**Kick-off: small electric flying wing for reconnaissance**

Survey and rescue teams need pictures of ground that they can't reach by road. We will build them an unmanned electric flying wing that leaves their catapult, flies a route by itself and sends live video. We expect to sell 40 a year. It is a middle-priced product: cost matters, but not above a safe return.

**Targets**
- Take-off mass 6.5 kg, with up to 0.8 kg of cameras.
- It fits a van bay 1.7 m wide and 1.2 m long.
- It loiters at 65 km/h for 40 minutes, withstands 5 g in gusts and keeps full control at 150 km/h in a dive.
- Teams charge 22.2 V packs. The drive is rated at 1,200 W.
- It lands in a clearing 100 m across, ringed by 15 m trees, and touches down at 4.5 m/s or less. This must also work with the main supply dead.
- Live video covers everything from level ahead to straight down.
- Links reach 10 km on the ground station's bands, 868 MHz and 2.4 GHz.
- The crew can disarm the motor and read out the pictures without opening the airframe.
- Dry weather, -10 to +35 °C, strong sun.

**It must mate with**
- The catapult: two 8 mm bars, 250 mm apart between centres, push forward with 720 N in all.
- The teams' mapping camera, looking straight down: body 110 x 66 x 40 mm, lens 52 mm across and 28 mm long, 1/4-20 socket.

**Who makes it**
We are a small unmanned-aircraft firm. We have machining, woodwork, composites, sheet metal, plastics forming, printing and electronics assembly in house or nearby, and the usual subcontractors for castings, mouldings, springs and boards.

The designer's answer:

**What the flight asks of the wing**

I size for 7.5 kg, because my first mass list already passes the target. That is 74 N. At 65 km/h the dynamic pressure is 200 Pa, so 0.65 m² of wing needs a lift coefficient of 74 / (200 x 0.65) = 0.57. A tailless section with a reflexed mean line should hold that, but the trimmed wing's stall has yet to be worked out.

The van bay allows a wing in one piece. A split wing would pack smaller, but it adds two loaded joints and plugs for every wire. I keep it whole, 1,510 mm over the winglets.

**A clear nose and a propeller that gets out of the way**

A propeller in front would stand in the picture and meet the ground first. The motor therefore goes behind, in a fairing on the centreline, and the cameras take the nose.

The shaft lies only 96 mm above the ground and the propeller's radius is 200 mm, so a fixed blade could dig in at landing. The blades hang on hinges. The speed controller brakes the motor, and the airstream folds them aft.

**Getting down between trees**

A belly landing over 15 m trees at a glide of 10:1 uses 150 m before touchdown, more than the clearing has. A parachute comes down steeply. I buy an annular canopy 2.1 m across. With a drag coefficient of 2.2 on its 3.46 m² disc, it sinks at √(2 x 74 / (1.225 x 2.2 x 3.46)) = 4 m/s.

- **Opening.** I design for 650 N, about 9 g, on two shackles at the middle bulkhead. They sit 4 mm ahead of the balance point, so the aircraft hangs nearly level.
- **Touchdown.** At 4 m/s the aircraft carries 60 J. With 1,400 N on each of two skids it stops in 21 mm, which turf and skids must give. A foam pad protects the battery.
- **Ejection.** A sprung floor throws the pack out at about 2 m/s. Its spring presses with 34 N for as long as the canopy is packed, and this steady load sizes the tub and the hatch.
- **Latch.** The hook holds about 21 N. With friction of 0.4 on two faces at 9 mm, it needs 0.15 N m of the servo's 0.3.

A 9.6 V backup battery feeds the autopilot and servos through its own fuse and diode, so the hatch opens without the main pack.

**Skins: sheet or laminate**

A 0.5 mm glass laminate weighs about 0.9 kg/m², and 1.2 mm ASA sheet weighs 1.28. Over 1.3 m² the laminate would save half a kilogram. It also takes hours of lay-up per skin. At 40 aircraft a year and a middle price I form ASA, which stands sunlight, and rout its openings. Forming needs skins without undercuts, so they part along the leading edge. I pay for this in mass.

**A frame that carries the loads past the skins**

Webs, ribs, bulkheads and spars are laser-cut birch plywood, 3, 4 or 5 mm thick, slotted together and bonded. Slots locate the plates without a large jig.

A swept spar tube would have to kink on the centreline and would run into the battery there. A straight carbon tube, 20 x 17 x 870 mm, runs behind the bay from wing to wing. In a 5 g gust, 110 N at the middle rib bends it with 110 x 0.31 = 34 N m. Its section modulus is 375 mm³, so the tube alone sees 91 MPa, low for carbon.

Each launch lug takes 360 N, 20 mm below two M4 bolts that stand 30 mm apart. A bolt carries 180 N forward and 240 N up or down, together 300 N. In the bare 5 mm plywood of the body webs that is 15 MPa of bearing at every launch, which would work the holes loose, so an aluminium doubler is bonded to each face.

**Shapes that follow the wing**

Hatches, frames, winglets, skids and tub all meet curved skins. Moulds for 40 sets a year wouldn't pay. These pieces are PA12, printed in powder, which needs no supports. The elevons are printed from ASA filament.

**Elevons at 150 km/h**

The dynamic pressure is 1,063 Pa. An elevon of 0.023 m² and 56 mm chord, with a hinge-moment coefficient of 0.25, needs about 0.35 N m at its full 25°. The servo's 0.7 N m peak works through a 12 mm arm and an 18 mm horn, which gives 1.05 N m at mid-travel. A 1.9 mm steel rod in three nylon lugs forms the hinge, and it can be drawn out through the winglet.

**Drive**

The bought outrunner has two ball bearings and turns the propeller directly. At 40 A and 7,400 rpm it gives 0.9 N m, or 700 W at the shaft. It is rated at 1,200 W for short bursts. Each 14 g blade pulls outward with about 750 N, so the yoke is 7075 aluminium. The collet is too, for its thin neck and thread.

**Balance, wiring and access**

The 2 kg battery slides 20 mm each way, which moves the balance point by 5 mm. I estimate the neutral point at 506 mm from the nose. With the balance at 466 mm and a mean chord of 502 mm, the margin is 8%.

Power leads run along one side of the bay and most signals along the other. Servo and aerial leads pass through the ribs. The aerials stand in the winglets, far apart and away from the motor. Scoops in the two belly hatches cool the speed controller and motor. A panel under the left wing holds the arming plug, the master switch and the camera's USB socket.

**Order of assembly**

1. Build the parachute bay on the middle bulkhead, then slot the frame together round it.
2. Bond hatch, servo and window frames into the lower skin. Add the frame and close with the upper skin.
3. Bond skids and winglets, bolt on the launch lugs and hang the elevons.
4. Fit servos, latch and speed controller from below, then motor, cowl and propeller.
5. Pass cameras, avionics and battery in through the belly hatch.

Changing the battery means undoing four screws and two straps.

**Check against the brief**

| Target | Verdict |
|---|---|
| Mass 6.5 kg | Missed: about 7.5 kg with 0.5 kg of cameras, 7.8 with 0.8. Will the buyer accept 7.8, and the relay on top, or pay for laminate skins and get 7.3? |
| 0.8 kg of cameras | To be tested; the balance point then moves 12 mm forward, and sliding the battery aft takes back only 5. The elevons' trim for the other 7 has to be worked out |
| Van bay | Met: 1,510 mm wide of 1,700, 1,080 long of 1,200 |
| 65 km/h for 40 minutes | To be tested; 249 usable Wh at an estimated 305 W gives 49 minutes |
| 5 g | Tube sees 91 MPa, and carbon tubes bear several hundred; outer panels to be load-tested |
| Control at 150 km/h | Torque is enough for short use, 1.05 N m peak against 0.35, which is also the servo's steady limit; flutter to be tested |
| 22.2 V, 1,200 W | Met for up to 30 s at a time, at 54 A of the motor's 60; steady, 40 A x 22.2 V = 888 W. Does the buyer need 1,200 W for longer? Then the motor must grow |
| Catapult | Fits: 9 mm slots, 250 mm apart; 720 N to be tested |
| Mapping camera | Fits the bracket, with the lens 8 mm above the pane. Under the 52 mm lens, the pane's frame leaves 22 mm clear to each side of the lens's axis and 19 mm behind it; whether it crops the picture has to be drawn, and if so the pane must widen and reach further aft |
| Clearing, 4.5 m/s | To be tested; 4 m/s by calculation, but 5 if the 6 m² of cloth drags no better than a plain canopy (coefficient 0.8). At 7.8 kg it would then take 7.7 m² and a roomier bay. Opening height and drift in wind must still be calculated against the 100 m |
| Landing with the supply dead | Missed: the hatch opens on the backup battery, but the motor then has no brake to fold the blades, and turning blades can catch the parachute's lines. Before it opens the hatch, the autopilot must cut the throttle and short the motor's leads through a relay fed by the backup battery. The hatch may open at up to 100 km/h. The air can then turn the propeller at 27.8 / 0.254 = 109 turns a second, or about 6,600 rpm, and the motor gives 16 V. What current this drives through the windings, which contacts bear it, and the relay's place and wiring have to be worked out; a test must then show that the blades fold first |
| Video from level down | Missed: the nose hides the first 13°. One pane must run over the leading edge into the upper skin, and the ends of the nose stringers must clear it. The pitot tube must move out along the wing and stand ahead of it, since a flush one reads low on a swept edge. How the pane is held across the joint of the skins, and the tube's place and hose, have to be worked out |
| Route flown by itself, links to 10 km | To be tested |
| Disarm and read out from outside | Met: arming plug and USB socket sit in the open panel under the left wing |
| -10 to +35 °C, sun | To be tested |
| Middle price | Not costed |

**Weak spots**

- Above about 100 km/h the opening canopy may pull harder than 650 N, so the autopilot slows the aircraft below that before it opens the hatch.
- If the skids alone take a hard landing, I estimate that 3 mm body webs would see 57 to 65 MPa at the corners of their windows, and the plywood holds 66. A crack there could stay hidden until the next launch, so these webs are 5 mm thick. That gives 65 x 3/5 = 39 MPa, for 0.06 kg more. The drop test must look there, and at how much load the belly hatch passes into its frames.
- The elevons have about 0.6° of free play and no balance weights. I must calculate their flutter speed before the first dive.

The model below still has the short window, the nose stringers and pitot tube in their old places, and no relay. I hold back its release until all of these are changed.

design.py (build123d, millimetres) builds the pieces and their assembly, and ends with product, the parts list, where each made piece names the folder of its shop programs. Its other words: bodies: what moves as one, the first standing still; joins: how the copies of a body hold; joints: a tree, each at 0 in the pose drawn; after: joints that move first; holds_by: the pair that keeps a setting, or hand, or load; stops: copies that meet at the end of a range; loops: pins that close a linkage; springs: their two ends; cables: drawn only; order: each copy with the way it comes from, and how far; show: about six seconds of the product at work; comes_out: pulls right out; yearly: how many are made in a year; spec: the ratings, loads, sizes and flows of such a product; drives: what moves each axis; tools: tool points with their payload; balances: it walks, flies, swims or balances. Part 1 of 3:

FILE: design.py
import math
from bisect import bisect
from functools import cache

from build123d import *

# x runs across the span (+x is the left wing), y aft from the nose, z up from the plane of the leading edge.
datum = 58  # that plane over the floor

# Airframe
skin, bond = 1.2, 0.18
glue_line, land = 0.19, 0.4  # between the skins; the upper one's edges are faced flat by so much
printed_seat = 0.15  # a side, round a rod that is bonded into a printed piece
seam_x = 700  # where the winglets join
root_edge, kink_x, edge_sweep = 775, 147, 19.5  # trailing edge
camber, reflex = 0.14, 0.8  # reflexed mean line
washout, washout_x, washout_chord = 10, 350, 200  # the trailing edge rises toward the tip
# x, leading edge, height and depth about the mean line, thinning toward the trailing edge
stations = ((0, 0, 68, 61, -0.4), (36, 16, 66, 60, -0.4), (63, 45, 62, 57, -0.35), (90, 85, 56, 52, -0.25), (132, 158, 44, 41, 0), (168, 223, 35, 32, 0.2),
            (192, 260, 31, 28, 0.3), (220, 291, 28, 25, 0.4), (257, 325, 26, 23, 0.45), (330, 390, 24, 21, 0.45), (500, 540, 19, 17, 0.45), (700, 719, 14, 12, 0.45))
# The spine that runs into the motor fairing: y, top, half width, fullness, blend
spine = ((250, 36, 136, 2.0, 30), (380, 70, 140, 2.0, 32), (480, 77, 104, 2.2, 36), (580, 78, 72, 2.5, 40), (680, 77, 52, 2.9, 36), (775, 75, 41, 3.2, 28))
span_cuts = (0, 8, 15, 21, 26, 30, 33, 36, 39, 42, 45, 48, 51, 55, 59, 64, 70, 77, 85, 94, 105, 118, 133, 150, 168, 186, 204, 224, 248, 280, 310, 350, 385, 430, 490, 560, 630, seam_x - 0.1)
overrun = 6  # skin that is trimmed off behind the trailing edge

# Winglet: distance along its curve, leading edge, trailing edge, share of the wing tip's thickness
winglet_rows = ((0, 719, 971, 1), (24, 743, 980, 0.92), (48, 771, 991, 0.8), (72, 802, 1004, 0.68), (140, 886, 1040, 0.48), (216, 980, 1077, 0.3))
winglet_bend, winglet_toe, winglet_lean = 42, 1.5, 1
winglet_crown = ((4, 6, 1, 0.8), (7, 16, 4, 0.4))  # rise, set back at the front and at the back, share of thickness
winglet_walls = (1.8, 0.9)  # at the root and at the top
winglet_nest = (-84, -8, 68)  # it fits the printer's room only aslant, turned by so much about x, y and z
spigot_front, spigot_back, spigot_length, spigot_sweep = 745, 885, 28, 34
aerial_top, aerial_lean, aerial_d, aerial_lengths = (746, 1018, 198), (-25, 1.2, 0), 4, (160, 70)  # upright half waves of 868 MHz and 2.4 GHz

# Motor cowl: y, half width, top, fullness
cowl_rows = ((775, 44, 77.5, 3.2), (797, 42, 76, 3.4), (820, 39.5, 74, 3.7), (841, 37, 71.5, 4), (854, 35, 68, 4), (862, 33, 62, 3.6))
cowl_wall, cowl_mouth = 1.3, 23
cowl_screw_at, cowl_vent_at, cowl_vent_d = (24, 11), (20, 36), 7

# Plywood frame
ply, thick_ply, play, rim = 3, 4, 0.2, 6
web_x, web_end = 120, 745
web_t = 5  # a landing on the skids alone would bring 3 mm close to breaking at the windows' corners
web_mid = web_x + (ply - web_t) / 2  # the webs thicken inward: the launch lugs outside them stay 250 apart
web_windows = ((212, 250), (258, 356), (386, 414), (428, 450, -14), (474, 516, -14), (524, 616, 0), (662, 712))  # from, to, and a sill over the skid and the launch lug
front_y, middle_y, rear_y = 200, 462, 628.4
bulkhead_tabs = {front_y: (-10, 20), middle_y: (-15, 15), rear_y: (-9, 11)}
deck_z, deck_tabs = 41, ((262, 302), (380, 420))
beam_x, beam_shoulder, beam_reliefs = 34, 56, ((255, 295, 55), (346, 442, 55))  # reliefs: for the receiver to pass, and over the radios
rib_x = (215, 313, 430, 560, 668)
rib_windows = (((325, 425), (456, 540), (548, 620), (660, 715)), ((530, 620), (660, 745)), ((515, 582), (660, 730), (738, 780)), ((632, 678), (712, 810)), ((795, 858),))
spar_root, spar_sweep, spar_tenon = (web_x, 371), 36, (-8, 16)
spar_holes = ((45, 28), (85, 28), (160, 24), (200, 24), (280, 20), (315, 20), (350, 20), (425, 16), (465, 16), (505, 16), (585, 12), (630, 12))  # along, diameter
stringer_width, stringer_start = 20, 12
tube_y, tube_z, tube_d, tube_bore, tube_length = 640, 1, 20, 17, 870
tail_x, tail_tab, firewall_t = 31, (16, 28), 4
cut_out_half, cut_out_low, cut_out_high = 60, -38, 39  # for the cameras, in the front bulkhead

# Elevons and their servos, in the frame of the hinge (X outboard, Y aft)
elevon_x, elevon_chord, elevon_gap = 315, 56, 1.5
elevon_nose, elevon_edge, elevon_wall, cove = 6.2, 2.4, 1.2, 5
elevon_throw = 25
horn_x, horn_r, horn_t, horn_foot = 490, 18, 1.5, (4, 20)
lug_at, lug_width, lug_r, rear_spar_back, hinge_d, hinge_length = (-164, 25, 195), 4, 3.2, 10, 1.9, 440
lug_bore, lug_tenon, rod_overrun, set_screw_aside, set_screw_length = 1.98, (8, 4), 17, 7, 5  # lugs are reamed; the rod is clamped beside each, and draws out through the winglet
servo_ahead, servo_drop, arm_r = 90, 2.5, 12
wing_servo, wing_servo_axis, wing_servo_set = (33, 36, 15), 9, 6  # case; output from its aft end; case from the arm
wing_servo_lugs, lug_t = ((-22, -31), (-22, 13)), 2
cover_box, cover_screws = (-46, 13, -42, 46), ((-39, 39), (-11, 39), (-39, -35), (6, -35))
cover_floor, cover_counterbore = 1.2, 4.8  # the pan heads lie flush, on flat seats
medium_m2, coarse_m2 = 2.4, 2.6  # clearance holes, ISO 273: the coarse one takes up the scatter between two printed pieces
kerb = (3.5, 10)  # round the servo's opening: takes the servo's stalling force from the posts
clevis_length, clevis_d, clevis_slot, pushrod_length = 19, 6, 2, 64

# Hatches and window
seam, flange, ledge, flange_t = 0.4, 8, 9, 1.4
belly_half, belly_r, belly_span, service_span = 99, 14, (211, 450), (520, 610)
belly_screws, service_screws = (tuple((side * 45, y, z) for y, z in rows for side in (1, -1)) for rows in (((219, -42), (442, -45)), ((529, -39.5), (601, -31.5))))  # z: the seat
belly_bead_out, service_bead_out = 3, -1  # a frame's bead, from its hatch's edge: the belly's stands clear of the battery in its front slots
scoop_length, scoop_wall = 33, 1.2
belly_scoop, service_scoop = (62, 84, 340, -55), (-22, 22, 530, -52)  # ram air for controller and motor: from x, to x, mouth, lip
strip_y, strip_size, strip_holes, strip_chamfer, strip_countersink = 335, (40, 150, 4), (22, 120), 2, 7.3
window_half, window_front, window_back, window_rail = 26, 10, 190, 10
guard_front, guard_lap, guard_rail, guard_high, guard_screw_x, guard_screw_ys = 30, (-3, 9), (0.5, 6), 6, 29.6, (64, 120, 176)  # lap and rail: from the pane's edge
guard_floor, guard_counterbore = 4, 4.6
pitot_z, pitot_dip, pitot_d, pitot_length, nipple_length = -4.5, 10, 3, 18, 5  # flush in the nose, where the air comes to rest
static_at, static_d, static_bore = (-166, 330), 6, 1.5  # flush under the right wing, clear of the cooling air
panel_at, panel_size, panel_tilt, panel_recess, panel_t = (166, 324), (40, 78), 12, 7, 2  # under the left wing, a hand's reach behind its leading edge
arming_on_panel, switch_on_panel, data_on_panel = (0, 16), (-8, -23), (11, -23)
arming_size, arming_flange, arming_screws, arming_grip = (10, 22, 20), (14, 42, 2), 32, (18, 36, 4)  # XT90 for panels
switch_case, switch_bush, switch_lever, switch_throw = (13.2, 12.2, 14), 9, 10.5, 25
data_size, data_flange, data_screws = (7, 12, 14), (9, 26, 1.5), 19

# Skids and catapult lugs. A skid: x, its foot from and to, its sole from and to, height of the sole
body_skid, wing_skid, skid_widths, skid_foot = (web_x, (394, 512), (426, 505), -datum), (rib_x[3], (782, 846), (822, 842), -24), (8, 5), 20
launch_lug_t, launch_bolts, doubler_size = 5, ((536, -16), (566, -16)), (56, 22, 1)
launch_lug_outline = ((528, -9), (574, -9), (574, -32), (564, -32), (564, -41), (574, -41), (574, -46), (554, -46), (528, -30))  # clear of the ground behind the skids

# Parachute bay
bay_half, bay_front, bay_back, bay_r, bay_tongue = 74, 470, 622, 4, (24, 36, 452)  # the tongue covers the shackles: half widths at tip and root, tip
room_half, room_front, room_back, room_r = 64, 475, 612, 8  # 1 litre under the hatch's ribs, for a canopy packed by hand
canopy_m2, canopy_d = 6, 2100  # its cloth, and its width in flight: annular, with the apex pulled down; a slider on the lines softens the opening
tub_floor, tub_wall, tub_vents, middle_vent = -11, 1, (27, 56, 482, 605), (-19, 19, 482, 520)
floor_rib_x, floor_rib_depth, floor_rib_end, saddle_width = 23, 18, 2, 10
ejector_t, ejector_rib, ejector_play, ejector_stroke = 1.2, 4.3, 0.6, 65
ejector_keel, ejector_collar = 7, 3  # widths: the rib between the pegs at its middle, and the ring round the spring's cup
guide_d, guide_length, guide_play, guide_web, stop_screw_x, stop_washer = 6, 16, 0.4, 2.2, 5.8, (9, 3.2, 0.8)
ejector_wire, ejector_outer, ejector_coils, ejector_free, ejector_fitted = 1.6, 27, 9, 114, 27  # 34 N falling to 9: the pack leaves at 2 m/s
hatch_axis, hatch_rod_d, hatch_throw, hinge_seam, hatch_rib = ((-92, 484, 48), (-92, 604, 29)), 4, 130, 0.8, (1.2, 12)
neck_at, neck_width, neck_radii, neck_turn, hatch_lug_r, cheek_t = (12, 110), 16, (21.8, 26.2), 125, 4.2, 3  # two goosenecks swing the hatch clear of the bay
peg_at, peg_d, peg_length = 20, 4, 7
spring_wire, spring_r, spring_pitch, spring_turns, spring_leg, spring_free = 1.4, 3.5, 1.5, 32, 23, -300  # it is wound up as it is fitted
latch_at, hook_reach, hook_width, hook_z, hook_t = (78, 545, 19), 11, 8, 29.6, 5.5
keeper_t, keeper_bar, keeper_window = 4.5, 5, (-5, 13)  # the window: from the latch's axis
anchor_x, anchor_z, anchor_d, bridle_plate, shackle_inside = 16, 52, 4, (64, 14, 2), 16  # over the centre of gravity: it hangs level
tub_feet = ((30, 12), (-30, 12))

# Cameras
small_servo, small_servo_axis, small_servo_ears, small_servo_holes = (23, 12, 22.5), 6, 32, 28
small_servo_down, ear_t, horn_low, horn_high, horn_reach = 16, 2, 11, 13.5, 15
tilt_y, tilt_z = 90, 0  # the nose hides the first 13 degrees below level
video_size, video_lens, video_screws = (36, 42, 34), (24, 12), (20, 24)
stills_size, stills_lens, stills_top, pad_t = (110, 66, 40), (52, 28), 32, 1.5
bracket_t, bracket_r, shelf_z, cheek_x, cheek_half, cheek_low = 2, 2, 36, 34, 14, -15
bracket_half, bracket_low, bracket_screws = 73, -22, ((67, 24), (-67, 24), (67, -14), (-67, -14))
cradle_x, cradle_floor = 21, 2.5
rest_half, rest_grip, rest_jaw = 14, 5, 2.5  # props the front of the bracket's shelf

# Supply and avionics
battery_size, battery_y, battery_trim, battery_pad_t = (186, 80, 70), 272, 20, 2.5
landing_pad = (76, 76, 15)
strap_x, strap_width, strap_t, tie_width, tie_t = 50, 20, 1.2, 3.6, 1
tray_size, tray_y, tray_t, damper_h, damper_pitch, standoff_h = (184, 108), 391, 2, 10, (168, 90), 8
board_t, board_inset, board_r = 1.6, 4, 3
power_size, power_x, autopilot_size, autopilot_x = (68, 92), 40, (60, 80), -44
video_radio_size, modem_size, backup_size, airspeed_size = (56, 36, 16), (52, 30, 10), (44, 30, 21), (24, 18, 12)
video_radio_at, modem_at, backup_at, airspeed_at = (-44, 376), (40, 373), (-44, 413), (40, 412)
satellite_size, satellite_at = (36, 36, 9), (-88, 275)
controller_size, controller_y, controller_ties, saddle_t = (32, 70, 14), 565, (547, 583), 2
# Sockets on the two boards, in plan
power_ports = {"battery": (61, 362), "motor": (61, 416), "stills": (11, 358), "video": (11, 367), "autopilot": (11, 384), "backup": (11, 403), "switch": (11, 418)}
autopilot_ports = {"power": (-19, 391), "modem": (-19, 370), "airspeed": (-19, 412), "left": (-32, 426), "latch": (-44, 426), "throttle": (-56, 426),
                   "right": (-69, 414), "satellite": (-69, 396), "tilt": (-69, 379), "shutter": (-69, 368), "zoom": (-36, 356)}
power_pitch = 10.9  # XT90

# Propeller drive
thrust_z, mount_t, mount_hub, countersink_m3 = 38, 3, 11, 6.9
mount_holes, motor_holes = ((17, 24.5), (-17, 24.5), (12.5, -27), (-12.5, -27)), 21  # about the shaft
motor_d, motor_length, motor_base, shaft_d, shaft_out = 50, 62, 12, 6, 22
prop_y, prop_d, prop_pitch, prop_clock = 872, 400, 254, 6
yoke_size, blade_pin, blade_root, blade_hub = (54, 10, 14), 22, 8, 4.5
yoke_bore, pin_hole, blade_bolt, blade_shank = 8.03, 3.1, 20, 13
collet_start, collet_d, collet_land, collet_cone, collet_neck, collet_slit, collet_slit_depth = 846, 13, 2, 12, 9, 1, 12
stud_d, stud_pitch, stud_end = 8, 1.25, 891  # left-hand: the propeller turns clockwise from behind, so starting tightens the spinner
cone_d, cone_bore, cone_start, cone_lugs = 20, 9.2, 849, 2.5
spinner_d, spinner_length, spinner_land, spinner_flank, spinner_tip, washer_t = 28, 28, 4, 34, 3, 1.6
spinner_thread, spinner_hole, tommy_at, tommy_d = 14, 16.5, 21.5, 4
spot_face_d, spot_face_x = 5, 5  # the drill starts and ends square; one each side keeps the balance
blade_rows = ((38, 11, 6), (55, 19, 4.6), (80, 27, 3.6), (110, 28, 2.9), (140, 25, 2.3), (170, 19, 1.7), (190, 13, 1.2), (prop_d / 2, 6, 0.8))  # radius, chord, thickness

edge_slope = math.tan(math.radians(edge_sweep))
edge_cos = math.cos(math.radians(edge_sweep))
tray_z = deck_z - damper_h - tray_t
battery_top = deck_z - battery_pad_t
landing_pad_z = battery_top - battery_size[2] - landing_pad[2]
controller_top = tub_floor - tub_wall - 2 * saddle_t
motor_y = root_edge + mount_t
launch_lug_x = web_x + ply / 2 + doubler_size[2] + launch_lug_t / 2
LOW = (Align.CENTER, Align.CENTER, Align.MIN)
HIGH = (Align.CENTER, Align.CENTER, Align.MAX)
DOWN, AFT, FORE, LEFT, RIGHT = Rot(180, 0, 0), Rot(-90, 0, 0), Rot(90, 0, 0), Rot(0, 90, 0), Rot(0, -90, 0)  # where a piece's +Z points
hands = (1, -1)


# The lines of the airframe

@cache
def fair(rows, column, both=False):
    """A batten through one column of a table; both: mirrored about the centreline."""
    points = [(r[0], r[column]) for r in rows]
    xs, ys = zip(*([(-x, y) for x, y in points[:0:-1]] if both else []), *points)
    steps = [b - a for a, b in zip(xs, xs[1:])]
    rates = [(b - a) / h for a, b, h in zip(ys, ys[1:], steps)]
    carry, bend = [0] * len(xs), [0] * len(xs)
    for i in range(1, len(steps)):
        pivot = 2 * (steps[i - 1] + steps[i]) - steps[i - 1] * carry[i - 1]
        carry[i], bend[i] = steps[i] / pivot, (6 * (rates[i] - rates[i - 1]) - steps[i - 1] * bend[i - 1]) / pivot
    for i in range(len(steps) - 1, 0, -1):
        bend[i] -= carry[i] * bend[i + 1]

    def batten(x):
        i = min(max(bisect(xs, x) - 1, 0), len(steps) - 1)
        a, b, h = x - xs[i], xs[i + 1] - x, steps[i]
        return (bend[i] * b**3 + bend[i + 1] * a**3) / (6 * h) + (ys[i] / h - bend[i] * h / 6) * b + (ys[i + 1] / h - bend[i + 1] * h / 6) * a
    return batten


def blend(a, b, width):
    """The greater of two heights, with a fillet where they cross."""
    return max(a, b) + max(1 - abs(a - b) / width, 0) ** 3 * width / 6


def spaced(first, last, count):
    return [first + (last - first) * k / count for k in range(count + 1)]


def leading(x):
    return fair(stations, 1, True)(x)


def trailing(x):
    return root_edge + blend(abs(x) - kink_x, 0, 30) * edge_slope


def mean(x, share):
    chord = trailing(x) - leading(x)
    twist = washout * blend(abs(x) - washout_x, 0, washout_x - elevon_x) / (seam_x - washout_x)
    return twist * max(1 - chord * (1 - share) / washout_chord, 0) ** 2 + camber * chord * share * (1 - share) * (reflex - share)


def thickness(x, share, side):
    thinning = fair(stations, 4, True)(x)
    curve = lambda t: math.sqrt(t) * (1 - t) * (1 - thinning * t)
    sunk = land * (2 * share - 1) ** 6 if side > 0 else 0
    return glue_line / 2 - sunk + fair(stations, 2 if side > 0 else 3, True)(x) * curve(share) / curve(1 / 3 - thinning / 8)


def mould(x, y, side):
    """Height of the inside of the upper (side 1) or lower (-1) skin."""
    share = max((y - leading(x)) / (trailing(x) - leading(x)), 0)
    z = mean(x, share) + side * thickness(x, share, side)
    if side > 0 and y > spine[0][0]:
        top, half, fullness, width = (fair(spine, k)(y) for k in (1, 2, 3, 4))
        z = blend(z, top * (1 - (abs(x) / half) ** fullness), width)
    return z


def level(x, y, side, out):
    """Height of the surface that lies so far outside the inside of a skin."""
    z = mould(x, y, side)
    return z + side * out * math.hypot(1, (mould(x + 0.01, y, side) - z) * 100, (mould(x, y + 0.01, side) - z) * 100)


def skin_line(x, side, out, front=None, back=None, count=25):
    """Points of that surface at x, from front to back or along the whole chord, closer together toward the edges."""
    def spot(at, u):
        y = leading(at) + u * u * (trailing(at) + overrun - leading(at))
        return Vector(at, y, mould(at, y, side))

    root = lambda y: math.sqrt(max(y - leading(x), 3) / (trailing(x) + overrun - leading(x)))
    points = []
    for u in spaced(root(front), root(back), count) if front else [t * math.sqrt(2.4 - 1.4 * t) for t in spaced(0, 1, count)]:
        at = x
        for _ in range(4 if out else 1):
            point = spot(at, u)
            normal = (spot(at + 0.01, u) - point).cross(spot(at, u + 1e-5) - point).normalized() * side
            at = x - out * normal.X
        points.append(Vector(x, point.Y + out * normal.Y, point.Z + out * normal.Z))
    return points


def spline(points):
    return Edge.make_spline(points, parameters=spaced(0, 1, len(points) - 1))


def between(a, b):
    """The face between two rows of points; a row of two is straight."""
    edges = [spline(row) if len(row) > 2 else Edge.make_line(*row) for row in (a, b)]
    return Face(Wire([edges[0], Edge.make_line(a[-1], b[-1]), edges[1], Edge.make_line(b[0], a[0])]))


def layer(side, outline, outer, inner=None, floor=None, step=6):
    """What lies inside a plan outline between two surfaces of the airframe, or between one and the height floor."""
    box = outline.bounding_box()
    sections = []
    for x in spaced(box.min.X - 4, box.max.X + 4, round((box.size.X + 8) / step)):
        a = skin_line(x, side, outer, box.min.Y - 4, box.max.Y + 4, 12)
        b = skin_line(x, side, inner, box.min.Y - 4, box.max.Y + 4, 12) if floor is None else [Vector(x, p.Y, floor) for p in (a[0], a[-1])]
        sections.append(between(a, b))
    with BuildPart() as patch:
        loft(sections)
        extrude(outline, amount=120, both=True, mode=Mode.INTERSECT)
    return patch.part


def hinge_y(x):
    return root_edge + (abs(x) - kink_x) * edge_slope - elevon_chord / edge_cos


def hinge_point(x):
    ends = [(mould(e, hinge_y(e), 1) + mould(e, hinge_y(e), -1)) / 2 for e in (washout_x + 20, seam_x - 20)]
    return Vector(x, hinge_y(x), ends[0] + (ends[1] - ends[0]) * (x - washout_x - 20) / (seam_x - washout_x - 40))


hinge_way = (hinge_point(seam_x) - hinge_point(elevon_x)).normalized()
hinge = Plane(hinge_point(horn_x), x_dir=hinge_way, z_dir=hinge_way.cross(Vector(0, 0, 1).cross(hinge_way)))
servo_seat = hinge.location * Pos(0, -servo_ahead, -servo_drop)
servo_plan = Location((servo_seat.position.X, servo_seat.position.Y, 0), (0, 0, edge_sweep))
hatch_way = (Vector(hatch_axis[1]) - Vector(hatch_axis[0])).normalized()
hatch_frame = Plane(hatch_axis[0], x_dir=hatch_way.cross(Vector(0, 0, 1)), z_dir=hatch_way)  # X inboard, Y down
aerial_seat = Location(aerial_top, aerial_lean)
panel_seat = Pos(*panel_at, level(*panel_at, -1, skin)) * Rot(0, -panel_tilt, 0) * DOWN * Pos(0, 0, -panel_recess)  # Z points out of the wing
pitot_seat = Pos(0, -0.5, pitot_z) * Rot(pitot_dip, 0, 0) * AFT  # at the mouth; Z points in
guard_screws = [(hand * guard_screw_x, y, level(guard_screw_x, y, -1, -2)) for y in guard_screw_ys for hand in hands]  # z: the seat


def belly_outline(span, grow=0):
    front, back = span
    with BuildSketch() as outline:
        with Locations((0, (front + back) / 2)):
            RectangleRounded(2 * (belly_half + grow), back - front + 2 * grow, belly_r + grow)
    return outline.sketch


def window_outline(grow=0):
    half, centre, back = window_half + grow, window_front + window_half, window_back + grow
    with BuildSketch() as outline:
        with BuildLine():
            Polyline((half, centre), (half, back), (-half, back), (-half, centre))
            ThreePointArc((-half, centre), (0, centre - half), (half, centre))
        make_face()
        if grow:
            fillet(outline.vertices().group_by(Axis.Y)[-1], max(grow, 1.3))
    return outline.sketch


def bay_outline(grow=0):
    tip, root, front = bay_tongue
    half = [(tip, front), (root, bay_front), (bay_half, bay_front), (bay_half, bay_back)]
    with BuildSketch() as outline:
        Polygon(*half, *((-x, y) for x, y in half[::-1]), align=None)
        fillet(outline.vertices(), bay_r)
        if grow:
            offset(amount=grow)
    return outline.sketch


def cover_outline(grow=0):
    x0, x1, y0, y1 = cover_box
    with BuildSketch() as outline:
        with Locations(servo_plan * Pos((x0 + x1) / 2, (y0 + y1) / 2)):
            RectangleRounded(x1 - x0 + 2 * grow, y1 - y0 + 2 * grow, 7 + grow)
    return outline.sketch


def edge_corners():
    """The trimmed trailing edge of the left half, from the kink outward: the elevon's bay is cut out."""
    return [(kink_x, root_edge), (elevon_x, root_edge + (elevon_x - kink_x) * edge_slope), *((x, hinge_y(x) - cove / edge_cos) for x in (elevon_x, seam_x + 10))]


@cache
def skin_openings(side):
    with BuildSketch() as openings:
        if side > 0:
            add(bay_outline(seam))
        else:
            add([belly_outline(belly_span, seam), belly_outline(service_span, seam), window_outline(seam + 0.3), cover_outline(seam), cover_outline(seam).mirror(Plane.YZ)])
            lug_front, lug_back = launch_lug_outline[0][0], launch_lug_outline[1][0]
            with Locations(*[(hand * launch_lug_x, (lug_front + lug_back) / 2) for hand in hands]):
                RectangleRounded(launch_lug_t + 1.5, lug_back - lug_front + 2, 2)
            with Locations(*[p[:2] for p in guard_screws]):
                Circle(3.6)
            with Locations(panel_at):
                RectangleRounded(*panel_size, 6)
            with Locations(static_at):
                Circle(static_d / 2 + 0.3)
    return openings.sketch


def shell(side):
    xs = [-x for x in span_cuts[:0:-1]] + list(span_cuts)
    sections = [between(skin_line(x, side, 0), skin_line(x, side, skin)) for x in xs]
    corners = edge_corners()
    openings = skin_openings(side)
    with BuildPart() as part:
        loft(sections)
        with BuildSketch(Plane.XY.offset(glue_line / 2 if side > 0 else -datum)):
            Polygon((seam_x + 10, -10), *corners[::-1], *((-x, y) for x, y in corners), (-seam_x - 10, -10), align=None)
            add(openings, mode=Mode.SUBTRACT)
        extrude(amount=120, mode=Mode.INTERSECT)
        if side < 0:
            with Locations(pitot_seat):
                Cylinder(pitot_d / 2 + 0.1, 8, mode=Mode.SUBTRACT)
    return part.part


@cache
def make_upper_skin():
    return shell(1)


@cache
def make_lower_skin():
    return shell(-1)


def winglet_section(along, grow, last=1.0, crown=(0, 0, 0, 1)):
    rise, set_front, set_back, thinner = crown
    front, back, share = (fair(winglet_rows, k)(along) for k in (1, 2, 3))
    front, back = front + set_front + 1.3 * (skin - grow), back - set_back
    turn = min(along / winglet_bend, math.pi / 2)
    straight = along + rise - turn * winglet_bend
    fade = blend(1 - along / 90, 0, 0.3)
    height = lambda s, side: fade * mean(seam_x, s) + side * (share * thinner * thickness(seam_x, s, side) + grow * math.tanh(14 * math.sqrt(s)))
    points = []
    for u in spaced(-1, 1, 32):
        s = last * u * u
        y = front - 1.5 + s * (back - front + 1.5)
        up = height(s, 1 if u > 0 else -1) if u else 0
        toe = (back - y) * math.tan(math.radians(winglet_toe)) * math.sin(turn) ** 2 + straight * math.tan(math.radians(winglet_lean))
        points.append(Vector(seam_x + winglet_bend * math.sin(turn) + (toe - up) * math.sin(turn), y, winglet_bend * (1 - math.cos(turn)) + straight + (up - toe) * math.cos(turn)))
    return Face(Wire([spline(points), Edge.make_line(points[-1], points[0])]))


@cache
def winglet():
    length = winglet_rows[-1][0]
    outside = [winglet_section(a, skin) for a in spaced(0, length, 18)]
    crown = [winglet_section(length, skin, crown=c) for c in ((0, 0, 0, 1), *winglet_crown)]
    inside = [winglet_section(a, skin - wall, 0.88) for a, wall in zip(spaced(2, length - 4, 18), spaced(*winglet_walls, 18))]
    inward = Vector(-math.cos(math.radians(spigot_sweep)), -math.sin(math.radians(spigot_sweep)), 0)

    def spigot(wall, x):
        ys = spaced(spigot_front + 2 * wall, spigot_back - 2 * wall, 10)
        shift = inward * ((x - seam_x) / inward.X)
        return between(*([Vector(seam_x, y, level(seam_x, y, side, -bond - 0.1 - wall)) + shift for y in ys] for side in (1, -1)))

    plug, bore = spigot(0, seam_x), spigot(1.4, seam_x + 3)
    with BuildPart() as room:
        loft(inside)
        with Locations(aerial_seat):  # a rib round the aerial
            Box(30, aerial_d + 2.2, aerial_lengths[0] - 20, align=HIGH, mode=Mode.SUBTRACT)
    with BuildPart() as part:
        loft(outside)
        loft(crown)
        extrude(plug, amount=spigot_length, dir=inward)
        add(room.part, mode=Mode.SUBTRACT)
        extrude(bore, amount=spigot_length + 6, dir=inward, mode=Mode.SUBTRACT)
        with Locations(aerial_seat * Pos(0, 0, 5)):
            Cylinder(aerial_d / 2 + printed_seat, aerial_lengths[0], align=HIGH, mode=Mode.SUBTRACT)
        with Locations(hinge.location * LEFT):  # for the hinge rod
            Cylinder(hinge_d / 2 + 0.85, hinge_length, align=LOW, mode=Mode.SUBTRACT)
    return part.part


def nest(hand):
    about_x, about_y, about_z = winglet_nest
    return Rot(0, 0, hand * about_z) * Rot(0, hand * about_y, 0) * Rot(about_x, 0, 0)


def make_left_winglet():
    with BuildPart() as part:
        add(nest(1) * winglet())
    return part.part


def make_right_winglet():
    return mirror(make_left_winglet(), Plane.YZ)


def cowl_section(y, wall):
    half, top, fullness = (fair(cowl_rows, k)(y) for k in (1, 2, 3))
    half, top, floor = half - wall * 1.05, top - wall, wall - skin
    ups = [math.sin(t) for t in spaced(-math.pi / 2, math.pi / 2, 20)]
    points = [Vector(half * u, y, top - (top - floor) * abs(u) ** fullness) for u in ((2 * t + s) / 3 for s, t in zip(ups, spaced(-1, 1, 20)))]
    return Face(Wire([spline(points), Edge.make_line(points[-1], points[0])]))


def make_motor_cowl():
    front, back = cowl_rows[0][0], cowl_rows[-1][0]
    outside = [cowl_section(y, 0) for y in spaced(front, back, 10)]
    inside = [cowl_section(y, cowl_wall) for y in spaced(front - 1, back - 2, 10)]
    screws = [(hand * cowl_screw_at[0], cowl_screw_at[1]) for hand in (1, -1)]
    with BuildPart() as cowl:
        loft(outside)
        loft(inside, mode=Mode.SUBTRACT)
        with BuildSketch(Plane.XZ.offset(-front)):
            with Locations(*screws):
                Circle(4.5)
                Rectangle(2, cowl_screw_at[1] + 0.5, align=(Align.CENTER, Align.MAX))
        extrude(amount=front - back + 1)
        with Locations(Plane.ZX.offset(back)):
            with Locations(*[(z, x) for x, z in screws]):
                CounterBoreHole(1.7, 3.2, back - front - 4)
            with Locations((thrust_z, 0)):
                Hole(cowl_mouth / 2, 4)
            with Locations(*[(cowl_vent_at[1], hand * cowl_vent_at[0]) for hand in (1, -1)]):
                Hole(cowl_vent_d / 2, 4)
        with BuildSketch(Plane.XY.offset(-3)):  # cooling outlets in the floor
            with Locations((0, back - 22)):
                with GridLocations(10, 0, 4, 1):
                    SlotOverall(30, 6, rotation=90)
        extrude(amount=4, mode=Mode.SUBTRACT)
    return cowl.part


# The plywood frame: each plate is drawn flat, X along it and Y up

def upright(start, heading, t):
    """Where a plate stands: on a line in plan, heading degrees from +x."""
    along = Vector(1, 0, 0).rotate(Axis.Z, heading)
    across = along.cross(Vector(0, 0, 1))
    return Plane(Vector(*start, 0) - across * t / 2, x_dir=along, z_dir=across).location


def plate_height(start, heading, t, s, side):
    c, n = math.cos(math.radians(heading)), math.sin(math.radians(heading))
    return side * min(side * level(start[0] + s * c + e * n, start[1] + s * n - e * c, side, -bond) for e in (-t / 2, t / 2))


def plate_outline(start, heading, t, first, last, count=40):
    """The room between the skins along a line in plan."""
    places = [first + (last - first) * (u + u * u * (3 - 2 * u)) / 2 for u in spaced(0, 1, count)]
    face = between(*([Vector(s, plate_height(start, heading, t, s, side)) for s in places] for side in (-1, 1)))
    return face if face.normal_at().Z > 0 else -face


def area(x0, x1, y0, y1, r=0):
    with BuildSketch() as patch:
        with Locations(((x0 + x1) / 2, (y0 + y1) / 2)):
            RectangleRounded(abs(x1 - x0), abs(y1 - y0), r) if r else Rectangle(abs(x1 - x0), abs(y1 - y0))
    return patch.sketch


def lightening(x, front, back, floor=-100, ceiling=100):
    """A window in a rib or web."""
    corners = [(y, max(min(plate_height((x, 0), 90, ply, y, side) - side * rim, ceiling), floor)) for y, side in ((front, -1), (back, -1), (back, 1), (front, 1))]
    with BuildSketch() as window:
        Polygon(*corners, align=None)
        fillet(window.vertices(), min(8, 0.4 * min(corners[3][1] - corners[0][1], corners[2][1] - corners[1][1])))
    return window.sketch


def mortise(at, t, low, high):
    return area(at - (t + play) / 2, at + (t + play) / 2, low - play / 2, high + play / 2)


def spar_y(x):
    return spar_root[1] + (x - spar_root[0]) * math.tan(math.radians(spar_sweep))


def spar_along(x):
    return (x - spar_root[0]) / math.cos(math.radians(spar_sweep))


def crossing(own, other):
    """Width of the slot in a plate for another that crosses it at the spar's sweep."""
    return other / math.cos(math.radians(spar_sweep)) + own * math.tan(math.radians(spar_sweep)) + 0.1


def rear_spar_y(x):
    return hinge_y(x) - (rear_spar_back + ply / 2) / edge_cos


def stringer_notch(x):
    return area(leading(x) - 10, leading(x + ply / 2) + stringer_width + play, -(thick_ply + play) / 2, (thick_ply + play) / 2)


def make_body_web():
    outline = plate_outline((web_mid, 0), 90, web_t, leading(web_x + ply / 2) + 8, web_end)
    with BuildPart() as web:
        with BuildSketch():
            add(outline)
            add([stringer_notch(web_x), mortise(spar_root[1], crossing(ply, thick_ply), *spar_tenon)], mode=Mode.SUBTRACT)
            add([mortise(y, thick_ply if y == middle_y else ply, *tab) for y, tab in bulkhead_tabs.items()], mode=Mode.SUBTRACT)
            add(mortise((rear_y + tube_y) / 2, tube_y - rear_y - play, *bulkhead_tabs[rear_y]), mode=Mode.SUBTRACT)
            add([mortise((a + b) / 2, b - a, deck_z, deck_z + ply) for a, b in deck_tabs], mode=Mode.SUBTRACT)
            add([lightening(web_x, *w, ceiling=deck_z - rim) for w in web_windows], mode=Mode.SUBTRACT)
            with Locations((tube_y, tube_z)):
                Circle((tube_d + play) / 2, mode=Mode.SUBTRACT)
            with Locations(*launch_bolts):
                Circle(4.2 / 2, mode=Mode.SUBTRACT)
        extrude(amount=web_t)
    return web.part


def rib(number):
    x = rib_x[number - 1]
    end = trailing(x) - 24 if x < elevon_x else rear_spar_y(x - ply / 2) - ply / 2 / edge_cos - 0.1
    outline = plate_outline((x, 0), 90, ply, leading(x + ply / 2) + 8, end)
    with BuildPart() as plate:
        with BuildSketch():
            add(outline)
            add([stringer_notch(x), mortise(spar_y(x), crossing(ply, thick_ply), -40, 2)], mode=Mode.SUBTRACT)
            add([lightening(x, *w) for w in rib_windows[number - 1]], mode=Mode.SUBTRACT)
            if x < tube_length / 2:
                with Locations((tube_y, tube_z)):
                    Circle((tube_d + play) / 2, mode=Mode.SUBTRACT)
        extrude(amount=ply)
    return plate.part


def make_root_rib():
    return rib(1)


def make_inner_rib():
    return rib(2)


def make_middle_rib():
    return rib(3)


def make_outer_rib():
    return rib(4)


def make_tip_rib():
    return rib(5)


def make_main_spar():
    shoulder = crossing(thick_ply, ply) / 2
    outline = plate_outline(spar_root, spar_sweep, thick_ply, shoulder, spar_along(rib_x[-1]) + shoulder)
    with BuildPart() as spar:
        with BuildSketch():
            add([outline, area(-shoulder, shoulder + 1, *spar_tenon)])
            add([mortise(spar_along(x), 2 * shoulder, 2, 60) for x in rib_x], mode=Mode.SUBTRACT)
            for along, d in spar_holes:
                with Locations((along, sum(plate_height(spar_root, spar_sweep, thick_ply, along, side) for side in (1, -1)) / 2)):
                    Circle(d / 2, mode=Mode.SUBTRACT)
        extrude(amount=thick_ply)
    return spar.part


rear_spar_root = (elevon_x + 0.2, rear_spar_y(elevon_x + 0.2))


def make_rear_spar():
    outline = plate_outline(rear_spar_root, edge_sweep, ply, 0, (seam_x - elevon_x - 2) / edge_cos, 8)
    flat = upright(rear_spar_root, edge_sweep, ply).inverse()
    tenons = [(flat * hinge.location * Pos(a, -rear_spar_back - ply / 2, 0)).position for a in lug_at]
    with BuildPart() as spar:
        with BuildSketch():
            add(outline)
            with Locations(*[(p.X, p.Y) for p in tenons]):
                Rectangle(lug_tenon[0] + 2 * play, lug_tenon[1] + 2 * play, mode=Mode.SUBTRACT)
        extrude(amount=ply)
    return spar.part


def make_nose_stringer():
    """Laps the joint of the skins along the leading edge."""
    xs = [x for x in span_cuts if stringer_start < x < seam_x - 40] + [seam_x - 10]
    front = []
    for x in xs:
        y = leading(x) + 0.2
        while min(level(x, y, 1, -bond), -level(x, y, -1, -bond)) < thick_ply / 2:
            y += 0.02
        front.append(Vector(x, y))
    with BuildPart() as stringer:
        with BuildSketch():
            with BuildLine():
                fore, aft = Spline(*front), Spline(*[(x, leading(x) + stringer_width) for x in xs])
                Line(fore @ 0, aft @ 0)
                Line(fore @ 1, aft @ 1)
            make_face()
        extrude(amount=thick_ply)
    return stringer.part


def bulkhead_outline(y, t):
    inner = web_mid - web_t / 2
    outline = plate_outline((0, y), 0, t, -inner, inner, 60)
    with BuildSketch() as tabbed:
        add([outline, area(-inner - web_t, inner + web_t, *bulkhead_tabs[y])])
    return tabbed.sketch


def beam_slots():
    return [mortise(hand * beam_x, ply, beam_shoulder, 90) for hand in (1, -1)]


def make_front_bulkhead():
    outline = bulkhead_outline(front_y, ply)
    with BuildPart() as bulkhead:
        with BuildSketch():
            add(outline)
            add([area(-cut_out_half, cut_out_half, cut_out_low, cut_out_high, 4), area(-26, 26, 48, 63, 7), *beam_slots()], mode=Mode.SUBTRACT)
            add([area(hand * 80, hand * 108, -20, 34, 8) for hand in (1, -1)], mode=Mode.SUBTRACT)
            with Locations(*bracket_screws):
                Circle(blind_nut_d / 2, mode=Mode.SUBTRACT)
        extrude(amount=ply)
    return bulkhead.part


def make_middle_bulkhead():
    outline = bulkhead_outline(middle_y, thick_ply)
    with BuildPart() as bulkhead:
        with BuildSketch():
            add(outline)
            add([area(-48, 48, -40, -9, 10), area(-bay_tongue[0], bay_tongue[0], anchor_z + bridle_plate[1] / 2, 100, 3), *beam_slots()], mode=Mode.SUBTRACT)
            add([area(hand * 60, hand * 106, -24, 30, 10) for hand in (1, -1)], mode=Mode.SUBTRACT)
            with Locations((anchor_x, anchor_z), (-anchor_x, anchor_z)):
                Circle((anchor_d + play) / 2, mode=Mode.SUBTRACT)
        extrude(amount=thick_ply)
    return bulkhead.part


def make_rear_bulkhead():
    outline = bulkhead_outline(rear_y, ply)
    with BuildPart() as bulkhead:
        with BuildSketch():
            add(outline)
            add([area(-23, 23, -26, -10, 7), area(-20, 20, 18, 62, 10)], mode=Mode.SUBTRACT)
            add([area(hand * 48, hand * 106, -19, 20, 10) for hand in (1, -1)], mode=Mode.SUBTRACT)
            add([mortise(hand * tail_x, ply, *tail_tab) for hand in (1, -1)], mode=Mode.SUBTRACT)
        extrude(amount=ply)
    return bulkhead.part


def make_tail_web():
    """Carries the motor's thrust from the firewall to the spar tube."""
    front, back = rear_y + ply / 2, root_edge - firewall_t
    outline = plate_outline((tail_x, 0), 90, ply, front, back, 12)
    with BuildPart() as web:
        with BuildSketch():
            add([outline, area(front - ply, back + firewall_t - 0.5, *tail_tab)])
            add(area(back - 44, back - 10, 6, 30, 8), mode=Mode.SUBTRACT)
            with Locations((tube_y, tube_z)):
                Circle((tube_d + play) / 2, mode=Mode.SUBTRACT)
            add(area(front - 1, tube_y, tube_z - 6, tube_z + 6), mode=Mode.SUBTRACT)
        extrude(amount=ply)
    return web.part


damper_places = [(i * damper_pitch[0] / 2, tray_y + j * damper_pitch[1] / 2) for i in (1, -1) for j in (1, -1)]


def make_deck():
    inner, front, back = web_mid - web_t / 2, front_y + ply / 2, middle_y - thick_ply / 2
    half = [(inner - 16, front), (inner, front + 36), (inner, back)]
    strap_ys = [battery_y + k * (battery_size[1] + ply) / 2 + trim for k in (1, -1) for trim in (-battery_trim, 0, battery_trim)]
    with BuildPart() as deck:
        with BuildSketch():
            Polygon(*half, *((-x, y) for x, y in half[::-1]), align=None)
            add([area(-inner - web_t, inner + web_t, *tab) for tab in deck_tabs])
            add([area(-30, 30, 216, 326, 12), area(-74, 74, 348, 440, 8), area(72, 106, 222, 326, 10)], mode=Mode.SUBTRACT)
            add([area(hand * 92, hand * 109, 356, 428, 8) for hand in (1, -1)], mode=Mode.SUBTRACT)
            with Locations(*[(hand * strap_x, y) for hand in (1, -1) for y in strap_ys]):
                Rectangle(strap_width + 2 * play, ply, mode=Mode.SUBTRACT)
            with Locations(satellite_at):
                with GridLocations(0, satellite_size[1] + ply, 1, 2):
                    Rectangle(tie_width + 2 * play, ply, mode=Mode.SUBTRACT)
            with Locations(*damper_places):
                Circle(3.4 / 2, mode=Mode.SUBTRACT)
        extrude(amount=ply)
    return deck.part


def make_deck_beam():
    """Carries the battery's weight to the bulkheads, and the parachute's pull from the middle one into deck and skin."""
    front, back, foot = front_y + ply / 2, middle_y - thick_ply / 2, deck_z + ply
    outline = plate_outline((beam_x, 0), 90, ply, front - ply, back + thick_ply, 12)
    with BuildPart() as beam:
        with BuildSketch():
            add(outline)
            add([area(0, 600, -datum, foot), area(0, front + play / 2, 0, beam_shoulder), area(back - play / 2, 600, 0, beam_shoulder)], mode=Mode.SUBTRACT)
            add([area(first, last, 0, top, 4) for first, last, top in beam_reliefs], mode=Mode.SUBTRACT)
        extrude(amount=ply)
    return beam.part


def make_bridle_plate():
    with BuildPart() as plate:
        with BuildSketch():
            RectangleRounded(*bridle_plate[:2], 3)
            with GridLocations(2 * anchor_x, 0, 2, 1):
                Circle((anchor_d + play) / 2, mode=Mode.SUBTRACT)
        extrude(amount=bridle_plate[2])
    return plate.part


firewall_nuts = [(x, thrust_z + z) for x, z in mount_holes] + [(hand * cowl_screw_at[0], cowl_screw_at[1]) for hand in (1, -1)]

def make_firewall():
    half = cowl_rows[0][1] - 4
    outline = plate_outline((0, root_edge - firewall_t / 2), 0, firewall_t, -half, half)
    with BuildPart() as firewall:
        with BuildSketch():
            add(outline)
            add([area(-8, 8, -8, 24, 3), area(-9, 9, 52, 69, 4)] + [area(hand * 12, hand * 25.5, 21, 50, 4) for hand in hands], mode=Mode.SUBTRACT)  # ways for the cooling air
            add([area(hand * tail_x - 1.8, hand * tail_x + 1.8, tail_tab[0] - 1.8, tail_tab[1] + 1.8, 1.7) for hand in (1, -1)], mode=Mode.SUBTRACT)
            with Locations((0, thrust_z)):
                Circle(7, mode=Mode.SUBTRACT)
            with Locations(*firewall_nuts):
                Circle(blind_nut_d / 2, mode=Mode.SUBTRACT)
        extrude(amount=firewall_t)
    return firewall.part


def make_launch_lug():
    with BuildPart() as lug:
        with BuildSketch() as outline:
            Polygon(*launch_lug_outline[::-1], align=None)
            fillet(outline.vertices(), 2)
            with Locations(*launch_bolts):
                Circle(4 / 2, mode=Mode.SUBTRACT)
        extrude(amount=launch_lug_t)
    return lug.part


def make_lug_doubler():
    """Bonded to each face of the body web: the lug's bolts bear in these, not in the wood."""
    (front, z), (back, _) = launch_bolts
    with BuildPart() as doubler:
        with BuildSketch():
            with Locations(((front + back) / 2, z)):
                RectangleRounded(*doubler_size[:2], 5)
            with Locations(*launch_bolts):
                Circle(4.2 / 2, mode=Mode.SUBTRACT)
        extrude(amount=doubler_size[2])
    return doubler.part


def skid(x, foot, sole, low):
    """Bonded under the skin, in line with a web or rib, which takes the landing."""
    plan = area(x - skid_foot / 2, x + skid_foot / 2, foot[0] - 3, foot[1] + 3, 8)
    pad, below = layer(-1, plan, skin, skin + flange_t), layer(-1, plan, skin + 0.6, floor=low - 2)
    top = max(level(x, y, -1, 0) for y in foot) + 1
    with BuildPart() as fin:
        for (front, back), z, width in zip((foot, sole), (top, low), skid_widths):
            with BuildSketch(Plane.XY.offset(z)):
                with Locations((x, (front + back) / 2)):
                    SlotOverall(back - front, width, rotation=90)
        loft()
        add(below, mode=Mode.INTERSECT)
        add(pad)
    return fin.part


@cache
def make_left_body_skid():
    return skid(*body_skid)


@cache
def make_left_wing_skid():
    """Meets the ground before the elevon's horn when the aircraft rocks back."""
    return skid(*wing_skid)


def make_right_body_skid():
    return mirror(make_left_body_skid(), Plane.YZ)


def make_right_wing_skid():
    return mirror(make_left_wing_skid(), Plane.YZ)


def make_spar_tube():
    with BuildPart() as tube:
        Cylinder(tube_d / 2, tube_length)
        Hole(tube_bore / 2)
    return tube.part


# Elevons

insert_top = elevon_nose - 0.3  # from the hinge line


def elevon_section(along, wall):
    edge = hinge.from_local_coords((along, elevon_chord, 0))
    rise, nose = mean(edge.X, 1) - edge.Z, elevon_nose - wall
    back, half = (elevon_chord - 6, 0.5) if wall else (elevon_chord, elevon_edge / 2)
    rise *= back / elevon_chord
    point = lambda y, z: hinge.from_local_coords((along, y, z))
    corners = [point(0, -nose), point(back, rise - half), point(back, rise + half), point(0, nose)]
    return Face(Wire([Edge.make_three_point_arc(corners[3], point(-nose, 0), corners[0]), *(Edge.make_line(a, b) for a, b in zip(corners, corners[1:]))]))


@cache
def make_left_elevon():
    inboard, outboard = elevon_x + elevon_gap, seam_x - elevon_gap
    ends = [(x - horn_x) / edge_cos for x in (inboard - 8, outboard + 26)]
    outside, inside = ([elevon_section(a, wall) for a in spaced(*ends, 8)] for wall in (0, elevon_wall))
    swing = math.radians(elevon_throw + 3)
    reach = [(-10 * math.cos(swing) + lug_r * math.sin(swing), k * (10 * math.sin(swing) + (lug_r + 0.4) * math.cos(swing))) for k in (1, -1)]
    blocks = [(a, lug_width / 2 + 2, 6) for a in lug_at] + [(0, horn_t / 2 + 1, horn_foot[1] + 3)]  # solid round the lugs and the horn
    with BuildPart() as room:
        loft(inside)
        with Locations(((inboard + outboard) / 2, hinge_y(horn_x), 0)):
            Box(outboard - inboard - 2 * elevon_wall, 400, 60, mode=Mode.INTERSECT)
        split(bisect_by=Plane((outboard - elevon_wall, 0, washout + 2), z_dir=(-1, 0, 1)))
        for a, half, aft in blocks:
            with BuildSketch(Plane(hinge.from_local_coords((a, aft, 0)), x_dir=hinge.x_dir, z_dir=-hinge.y_dir)):
                Polygon((-half - 14, -7), (half + 3, -7), (half + 3, 7), (-half, 7), align=None)
            extrude(amount=aft + 10, mode=Mode.SUBTRACT)
    with BuildPart() as part:
        loft(outside)
        with Locations(((inboard + outboard) / 2, hinge_y(horn_x), 0)):
            Box(outboard - inboard, 400, 60, mode=Mode.INTERSECT)
        add(room.part, mode=Mode.SUBTRACT)
        across = Plane(hinge.origin, x_dir=hinge.y_dir, z_dir=hinge.x_dir)
        for a in lug_at:
            with BuildSketch(across.offset(a)):
                Circle(lug_r + 0.5)
                Polygon(*reach, (lug_r * math.sin(swing), -(lug_r + 0.4) * math.cos(swing)), (lug_r * math.sin(swing), (lug_r + 0.4) * math.cos(swing)), align=None)
                add(area(-10, 0, -10, 0))  # the elevon drops over its lugs from above
            extrude(amount=lug_width / 2 + 0.4, both=True, mode=Mode.SUBTRACT)
            with Locations(hinge.location * Pos(a - set_screw_aside, 0, 0) * DOWN):
                Cylinder(1.2, elevon_nose, align=LOW, mode=Mode.SUBTRACT)
                with Locations((0, 0, insert_top - 4)):
                    Cylinder(1.5, elevon_nose, align=LOW, mode=Mode.SUBTRACT)
        with Locations(across.offset(lug_at[0] - rod_overrun)):
            Cylinder(lug_bore / 2 + printed_seat, hinge_length, align=LOW, mode=Mode.SUBTRACT)
        with Locations(*[across.offset(a + half + 3.1) for a, half, aft in blocks]):  # lead-ins for the rod
            Cone(1, 4, 2.8, align=HIGH, mode=Mode.SUBTRACT)
        with BuildSketch(across):
            add(area(horn_foot[0] - 0.1, horn_foot[1] + 0.1, -10, 3))
        extrude(amount=horn_t / 2 + 0.1, both=True, mode=Mode.SUBTRACT)
    return part.part


def make_right_elevon():
    return mirror(make_left_elevon(), Plane.YZ)


def make_hinge_lug():
    with BuildPart() as lug:
        with BuildSketch(Plane.YZ):
            Circle(lug_r)
            Rectangle(rear_spar_back - 1, 2 * lug_r, align=(Align.MAX, Align.CENTER))
            Circle(lug_bore / 2 - 0.01, mode=Mode.SUBTRACT)  # the reamer takes the rest
        extrude(amount=lug_width / 2, both=True)
        with Locations((0, 0.1 - rear_spar_back, 0)):
            Box(26, 1.8, 9, align=(Align.CENTER, Align.MIN, Align.CENTER))
            Box(lug_tenon[0], ply, lug_tenon[1], align=(Align.CENTER, Align.MAX, Align.CENTER))
    return lug.part


def make_hinge_rod():
    with BuildPart() as rod:
        Cylinder(hinge_d / 2, hinge_length, align=LOW)
        chamfer(rod.edges().filter_by(GeomType.CIRCLE), 0.3)
    return rod.part


def make_control_horn():
    """Drawn flat about the hinge line: X aft, Y up."""
    front, back = horn_foot
    with BuildPart() as horn:
        with BuildSketch() as outline:
            Polygon((front, 3), (front, -7.5), (-3, 1 - horn_r), (-3, -3 - horn_r), (3, -3 - horn_r), (back, -7.5), (back, 3), align=None)
            fillet([v for v in outline.vertices() if v.Y < -7], 2.5)
            with Locations((0, -horn_r)):
                Circle(2.05 / 2, mode=Mode.SUBTRACT)
        extrude(amount=horn_t)
    return horn.part


def make_wing_servo():
    """Origin: on the output's axis X, in the plane of the arm."""
    deep, long, thick = wing_servo
    with BuildPart() as case:
        with Locations((-wing_servo_set, wing_servo_axis, 0)):
            Box(deep, long, thick, align=(Align.MAX, Align.MAX, Align.CENTER))
        fillet(case.edges().filter_by(Axis.X), 1.5)
        with BuildSketch(Plane.XY.offset(-lug_t / 2)):
            with Locations((wing_servo_lugs[0][0], wing_servo_axis - long / 2)):
                RectangleRounded(8, long + 14, 2.5)
            with Locations(*wing_servo_lugs):
                Circle(1.1, mode=Mode.SUBTRACT)
        extrude(amount=lug_t)
        with BuildSketch(Plane.YZ.offset(-wing_servo_set)):
            Circle(6)
        extrude(amount=1.5)
        with Locations(Plane.YZ.offset(1.5 - wing_servo_set)):
            Hole(3.02, 6)
    return case.part


def make_wing_servo_arm():
    with BuildPart() as arm:
        with BuildSketch(Plane.YZ.offset(-wing_servo_set - 4.45)):
            Circle(3)
        extrude(amount=wing_servo_set + 4.45)
        with BuildSketch(Plane.YZ.offset(-4.3)):
            Circle(4.5)
        extrude(amount=4.3 + horn_t / 2)
        with BuildSketch(Plane.YZ):
            with Locations((0, -arm_r / 2)):
                SlotCenterToCenter(arm_r, 5, rotation=90)
            with Locations((0, -arm_r)):
                Circle(2.05 / 2, mode=Mode.SUBTRACT)
        extrude(amount=horn_t / 2, both=True)
        with BuildSketch(Plane.YZ):
            Circle(2.5)
        extrude(amount=horn_t / 2 + 1.5)
    return arm.part


def make_clevis():
    """Origin: on its pin, which lies along X; the rod leaves along +Y."""
    with BuildPart() as clevis:
        with BuildSketch(Plane.YZ):
            with Locations((6, 0)):
                SlotCenterToCenter(12, clevis_d - 1)
        extrude(amount=clevis_d / 2, both=True)
        with BuildSketch(Plane.ZX.offset(12)):
            Circle(clevis_d / 2 - 0.6)
        extrude(amount=clevis_length - 12)
        Box(clevis_slot, 22, 10, mode=Mode.SUBTRACT)
        with Locations(Plane.YZ.offset(clevis_d / 2)):
            Hole(1)
        with Locations(Plane.ZX.offset(clevis_length)):
            Hole(1.25, 7.5)
    return clevis.part


def make_pushrod():
    with BuildPart() as rod:
        Cylinder(1.25, pushrod_length, align=HIGH)
    return rod.part


cover_seats = [level(*tuple((servo_plan * Pos(*p)).position)[:2], -1, -1.6) for p in cover_screws]


def cover_bosses(d):
    with BuildSketch() as bosses:
        with Locations(*[servo_plan * Pos(*p) for p in cover_screws]):
            Circle(d / 2)
    return bosses.sketch


@cache
def make_left_servo_frame():
    """Bonded inside the lower skin: carries the servo and its cover."""
    with BuildSketch() as ring:
        add(cover_outline(flange - 2))
        add(cover_outline(-3.5), mode=Mode.SUBTRACT)
    with BuildSketch() as upstand:
        add(cover_outline(kerb[0] - 2))
        add(cover_outline(-2), mode=Mode.SUBTRACT)
    with BuildSketch() as cheeks:
        for x, y in wing_servo_lugs:
            out = 1 if y > 0 else -1
            with Locations(servo_plan):
                add(area(x - 4, x + 4, y + out * 4, cover_box[3 if y > 0 else 2] + out * 2))
    lap = layer(-1, ring.sketch, -bond, -bond - flange_t, step=12)
    posts = layer(-1, cheeks.sketch, -bond - 0.6, floor=servo_seat.position.Z + 4, step=12)
    wall = layer(-1, upstand.sketch, -bond - 0.9, -kerb[1], step=12)
    with BuildPart() as frame:
        add([lap, wall, posts])
        for x, y in wing_servo_lugs:
            out = 1 if y > 0 else -1
            with Locations(servo_seat * Pos(x, y + out * 1.5, lug_t / 2)):
                Box(7, 10, 6, align=LOW)
            with Locations(servo_seat * Pos(x, y, lug_t / 2) * Rot(180, 0, 0)):
                Hole(1.5, 7)
        for place, seat in zip(cover_screws, cover_seats):
            with Locations(servo_plan * Pos(*place, seat)):
                with Locations((0, 0, -1)):
                    Cylinder(5.5, 6.5, align=LOW)
                Cylinder(3.8, 4, align=HIGH, mode=Mode.SUBTRACT)
                Hole(1.5)
    return frame.part


@cache
def make_left_servo_cover():
    lid, pads = layer(-1, cover_outline(), skin, 0, step=12), layer(-1, cover_bosses(7), skin / 2, floor=0, step=12)
    with BuildPart() as cover:
        add([lid, pads])
        for place, seat in zip(cover_screws, cover_seats):
            with Locations(servo_plan * Pos(*place, seat)):
                Cylinder(4, 20, align=LOW, mode=Mode.SUBTRACT)
            with Locations(servo_plan * Pos(*place, seat - cover_floor) * DOWN):
                Hole(coarse_m2 / 2)
                Cylinder(cover_counterbore / 2, 4, align=LOW, mode=Mode.SUBTRACT)
        with BuildSketch(Plane.XY.offset(-30)):
            with Locations(servo_plan):
                add([area(-4.8, 5.8, -13, 30, 2), area(-3.5, 3.5, 0, cover_box[3] + 2)])
        extrude(amount=30, mode=Mode.SUBTRACT)
    return cover.part


def make_right_servo_frame():
    return mirror(make_left_servo_frame(), Plane.YZ)


def make_right_servo_cover():
    return mirror(make_left_servo_cover(), Plane.YZ)


# Belly hatches and window

strip_screws = [(i * strip_holes[0] / 2, strip_y + j * strip_holes[1] / 2) for i in (1, -1) for j in (1, -1)]
keel_z = strip_size[2] - datum


def belly_frame(span, screws, within, bead_out, bead_t, bead_high):
    """Bonded inside the lower skin: a ledge and threads for a hatch."""
    with BuildSketch() as ring:
        add(belly_outline(span, flange))
        add(area(ledge / 2 - belly_half, belly_half - ledge / 2, span[0] + ledge, span[1] - ledge, 8), mode=Mode.SUBTRACT)
        add(within, mode=Mode.INTERSECT)
    with BuildSketch() as upstand:
        add(belly_outline(span, bead_out))
        add(belly_outline(span, bead_out - bead_t), mode=Mode.SUBTRACT)
        add(within, mode=Mode.INTERSECT)
    lap, bead = layer(-1, ring.sketch, -bond, -bond - flange_t, step=10), layer(-1, upstand.sketch, -bond - 0.6, -bead_high, step=10)
    with BuildPart() as frame:
        add([lap, bead])
        with Locations(*screws):
            with Locations((0, 0, -1.6)):
                Cylinder(7, 8, align=LOW)
            Cylinder(5.4, 8, align=HIGH, mode=Mode.SUBTRACT)
            Hole(2)
    return frame.part


def belly_lid(span, screws, cross_ribs, rib_t, rib_high):
    front, back = span
    with BuildSketch() as grid:
        with Locations((0, (front + back) / 2)):
            with GridLocations(58, 0, 4, 1):
                Rectangle(rib_t, back - front - 2 * ledge - 4)
            with GridLocations(0, 52, 1, cross_ribs):
                Rectangle(2 * (belly_half - ledge - 2), rib_t)
    with BuildSketch() as pads:
        with Locations(*[p[:2] for p in screws]):
            Circle(5)
    plate, ribs = layer(-1, belly_outline(span), skin, 0, step=10), layer(-1, grid.sketch, skin / 2, -rib_high, step=10)
    bosses = layer(-1, pads.sketch, skin / 2, floor=-20, step=10)
    with BuildPart() as lid:
        add([plate, ribs, bosses])
        for x, y, z in screws:
            with Locations((x, y, z)):
                Cylinder(6, 30, align=LOW, mode=Mode.SUBTRACT)
            with Locations(Pos(x, y, z - 3.2) * Rot(180, 0, 0)):
                CounterSinkHole(1.7, 3.36, counter_sink_angle=90)
    return lid.part


def scoop(x0, x1, mouth, lip):
    """The hood of a ram scoop under a hatch, and the duct through it."""
    top = level(max(abs(x0), abs(x1)), mouth + scoop_length, -1, -1)
    below = layer(-1, area(x0 - 2, x1 + 2, mouth - 2, mouth + scoop_length + 2), skin / 2, floor=lip - 2, step=10)
    with BuildPart() as hood:
        with BuildSketch(Plane.YZ.offset(min(x0, x1))):
            Polygon((mouth, lip), (mouth + 10, lip), (mouth + scoop_length, top - 2), (mouth + scoop_length, top), (mouth, top), align=None)
        extrude(amount=abs(x1 - x0))
        add(below, mode=Mode.INTERSECT)
    with BuildPart() as duct:
        with BuildSketch(Plane.YZ.offset(min(x0, x1) + scoop_wall)):
            Polygon((mouth - 1, lip + scoop_wall), (mouth + 9.5, lip + scoop_wall), (mouth + scoop_length - 1, top), (mouth - 1, top), align=None)
        extrude(amount=abs(x1 - x0) - 2 * scoop_wall)
    return hood.part, duct.part


@cache
def make_left_hatch_frame():
    return belly_frame(belly_span, belly_screws[::2], area(play, web_x, front_y, middle_y), belly_bead_out, 1.5, 5)


def make_right_hatch_frame():
    return mirror(make_left_hatch_frame(), Plane.YZ)


def make_service_frame():
    return belly_frame(service_span, service_screws, area(-web_x, web_x, middle_y, rear_y), service_bead_out, 3, 9)


def make_service_hatch():
    """Opens on the speed controller, the parachute's latch and the launch lugs' bolts."""
    lid, (hood, duct) = belly_lid(service_span, service_screws, 1, 1.6, 7), scoop(*service_scoop)
    with BuildPart() as hatch:
        add([lid, hood])
        add(duct, mode=Mode.SUBTRACT)
    return hatch.part


def make_belly_hatch():
    with BuildSketch() as pads:
        with Locations(*strip_screws):
            Circle(4)
    with BuildSketch() as pad_plan:
        with Locations((0, battery_y)):
            RectangleRounded(*landing_pad[:2], 4)
    lid, bosses = belly_lid(belly_span, belly_screws, 3, 1.2, 4), layer(-1, pads.sketch, skin / 2, floor=landing_pad_z, step=10)
    seat = layer(-1, pad_plan.sketch, skin / 3, floor=landing_pad_z, step=10)
    keel = layer(-1, area(-strip_size[0] / 2, strip_size[0] / 2, strip_y - strip_size[1] / 2, strip_y + strip_size[1] / 2, 12), skin / 2, floor=keel_z, step=10)
    hood, duct = scoop(*belly_scoop)
    with BuildPart() as hatch:
        add([lid, bosses, seat, keel, hood, hood.mirror(Plane.YZ)])
        add([duct, duct.mirror(Plane.YZ)], mode=Mode.SUBTRACT)
        with BuildSketch(Plane.XY.offset(landing_pad_z)):
            add(pad_plan.sketch)
        extrude(amount=10, mode=Mode.SUBTRACT)
        with Locations(*[(x, y, keel_z) for x, y in strip_screws]):  # blind: no screw points at the battery
            Cylinder(2, 5.2, align=LOW, mode=Mode.SUBTRACT)
    return hatch.part


def make_landing_pad():
    """Cushions the battery against the wear strip when the aircraft comes down."""
    with BuildPart() as pad:
        with BuildSketch():
            RectangleRounded(*landing_pad[:2], 4)
        extrude(amount=landing_pad[2])
    return pad.part


def make_wear_strip():
    with BuildPart() as strip:
        with BuildSketch():
            RectangleRounded(*strip_size[:2], 12)
        extrude(amount=strip_size[2])
        chamfer(strip.edges().group_by(Axis.Z)[-1], strip_chamfer)
        with Locations((0, 0, strip_size[2])):
            with GridLocations(*strip_holes, 2, 2):
                CounterSinkHole(1.7, strip_countersink / 2, counter_sink_angle=90)
    return strip.part


def make_window():
    return layer(-1, window_outline(), skin, 0, step=5)


def guard_bosses(d):
    with BuildSketch() as bosses:
        with Locations(*[p[:2] for p in guard_screws]):
            Circle(d / 2)
    return bosses.sketch
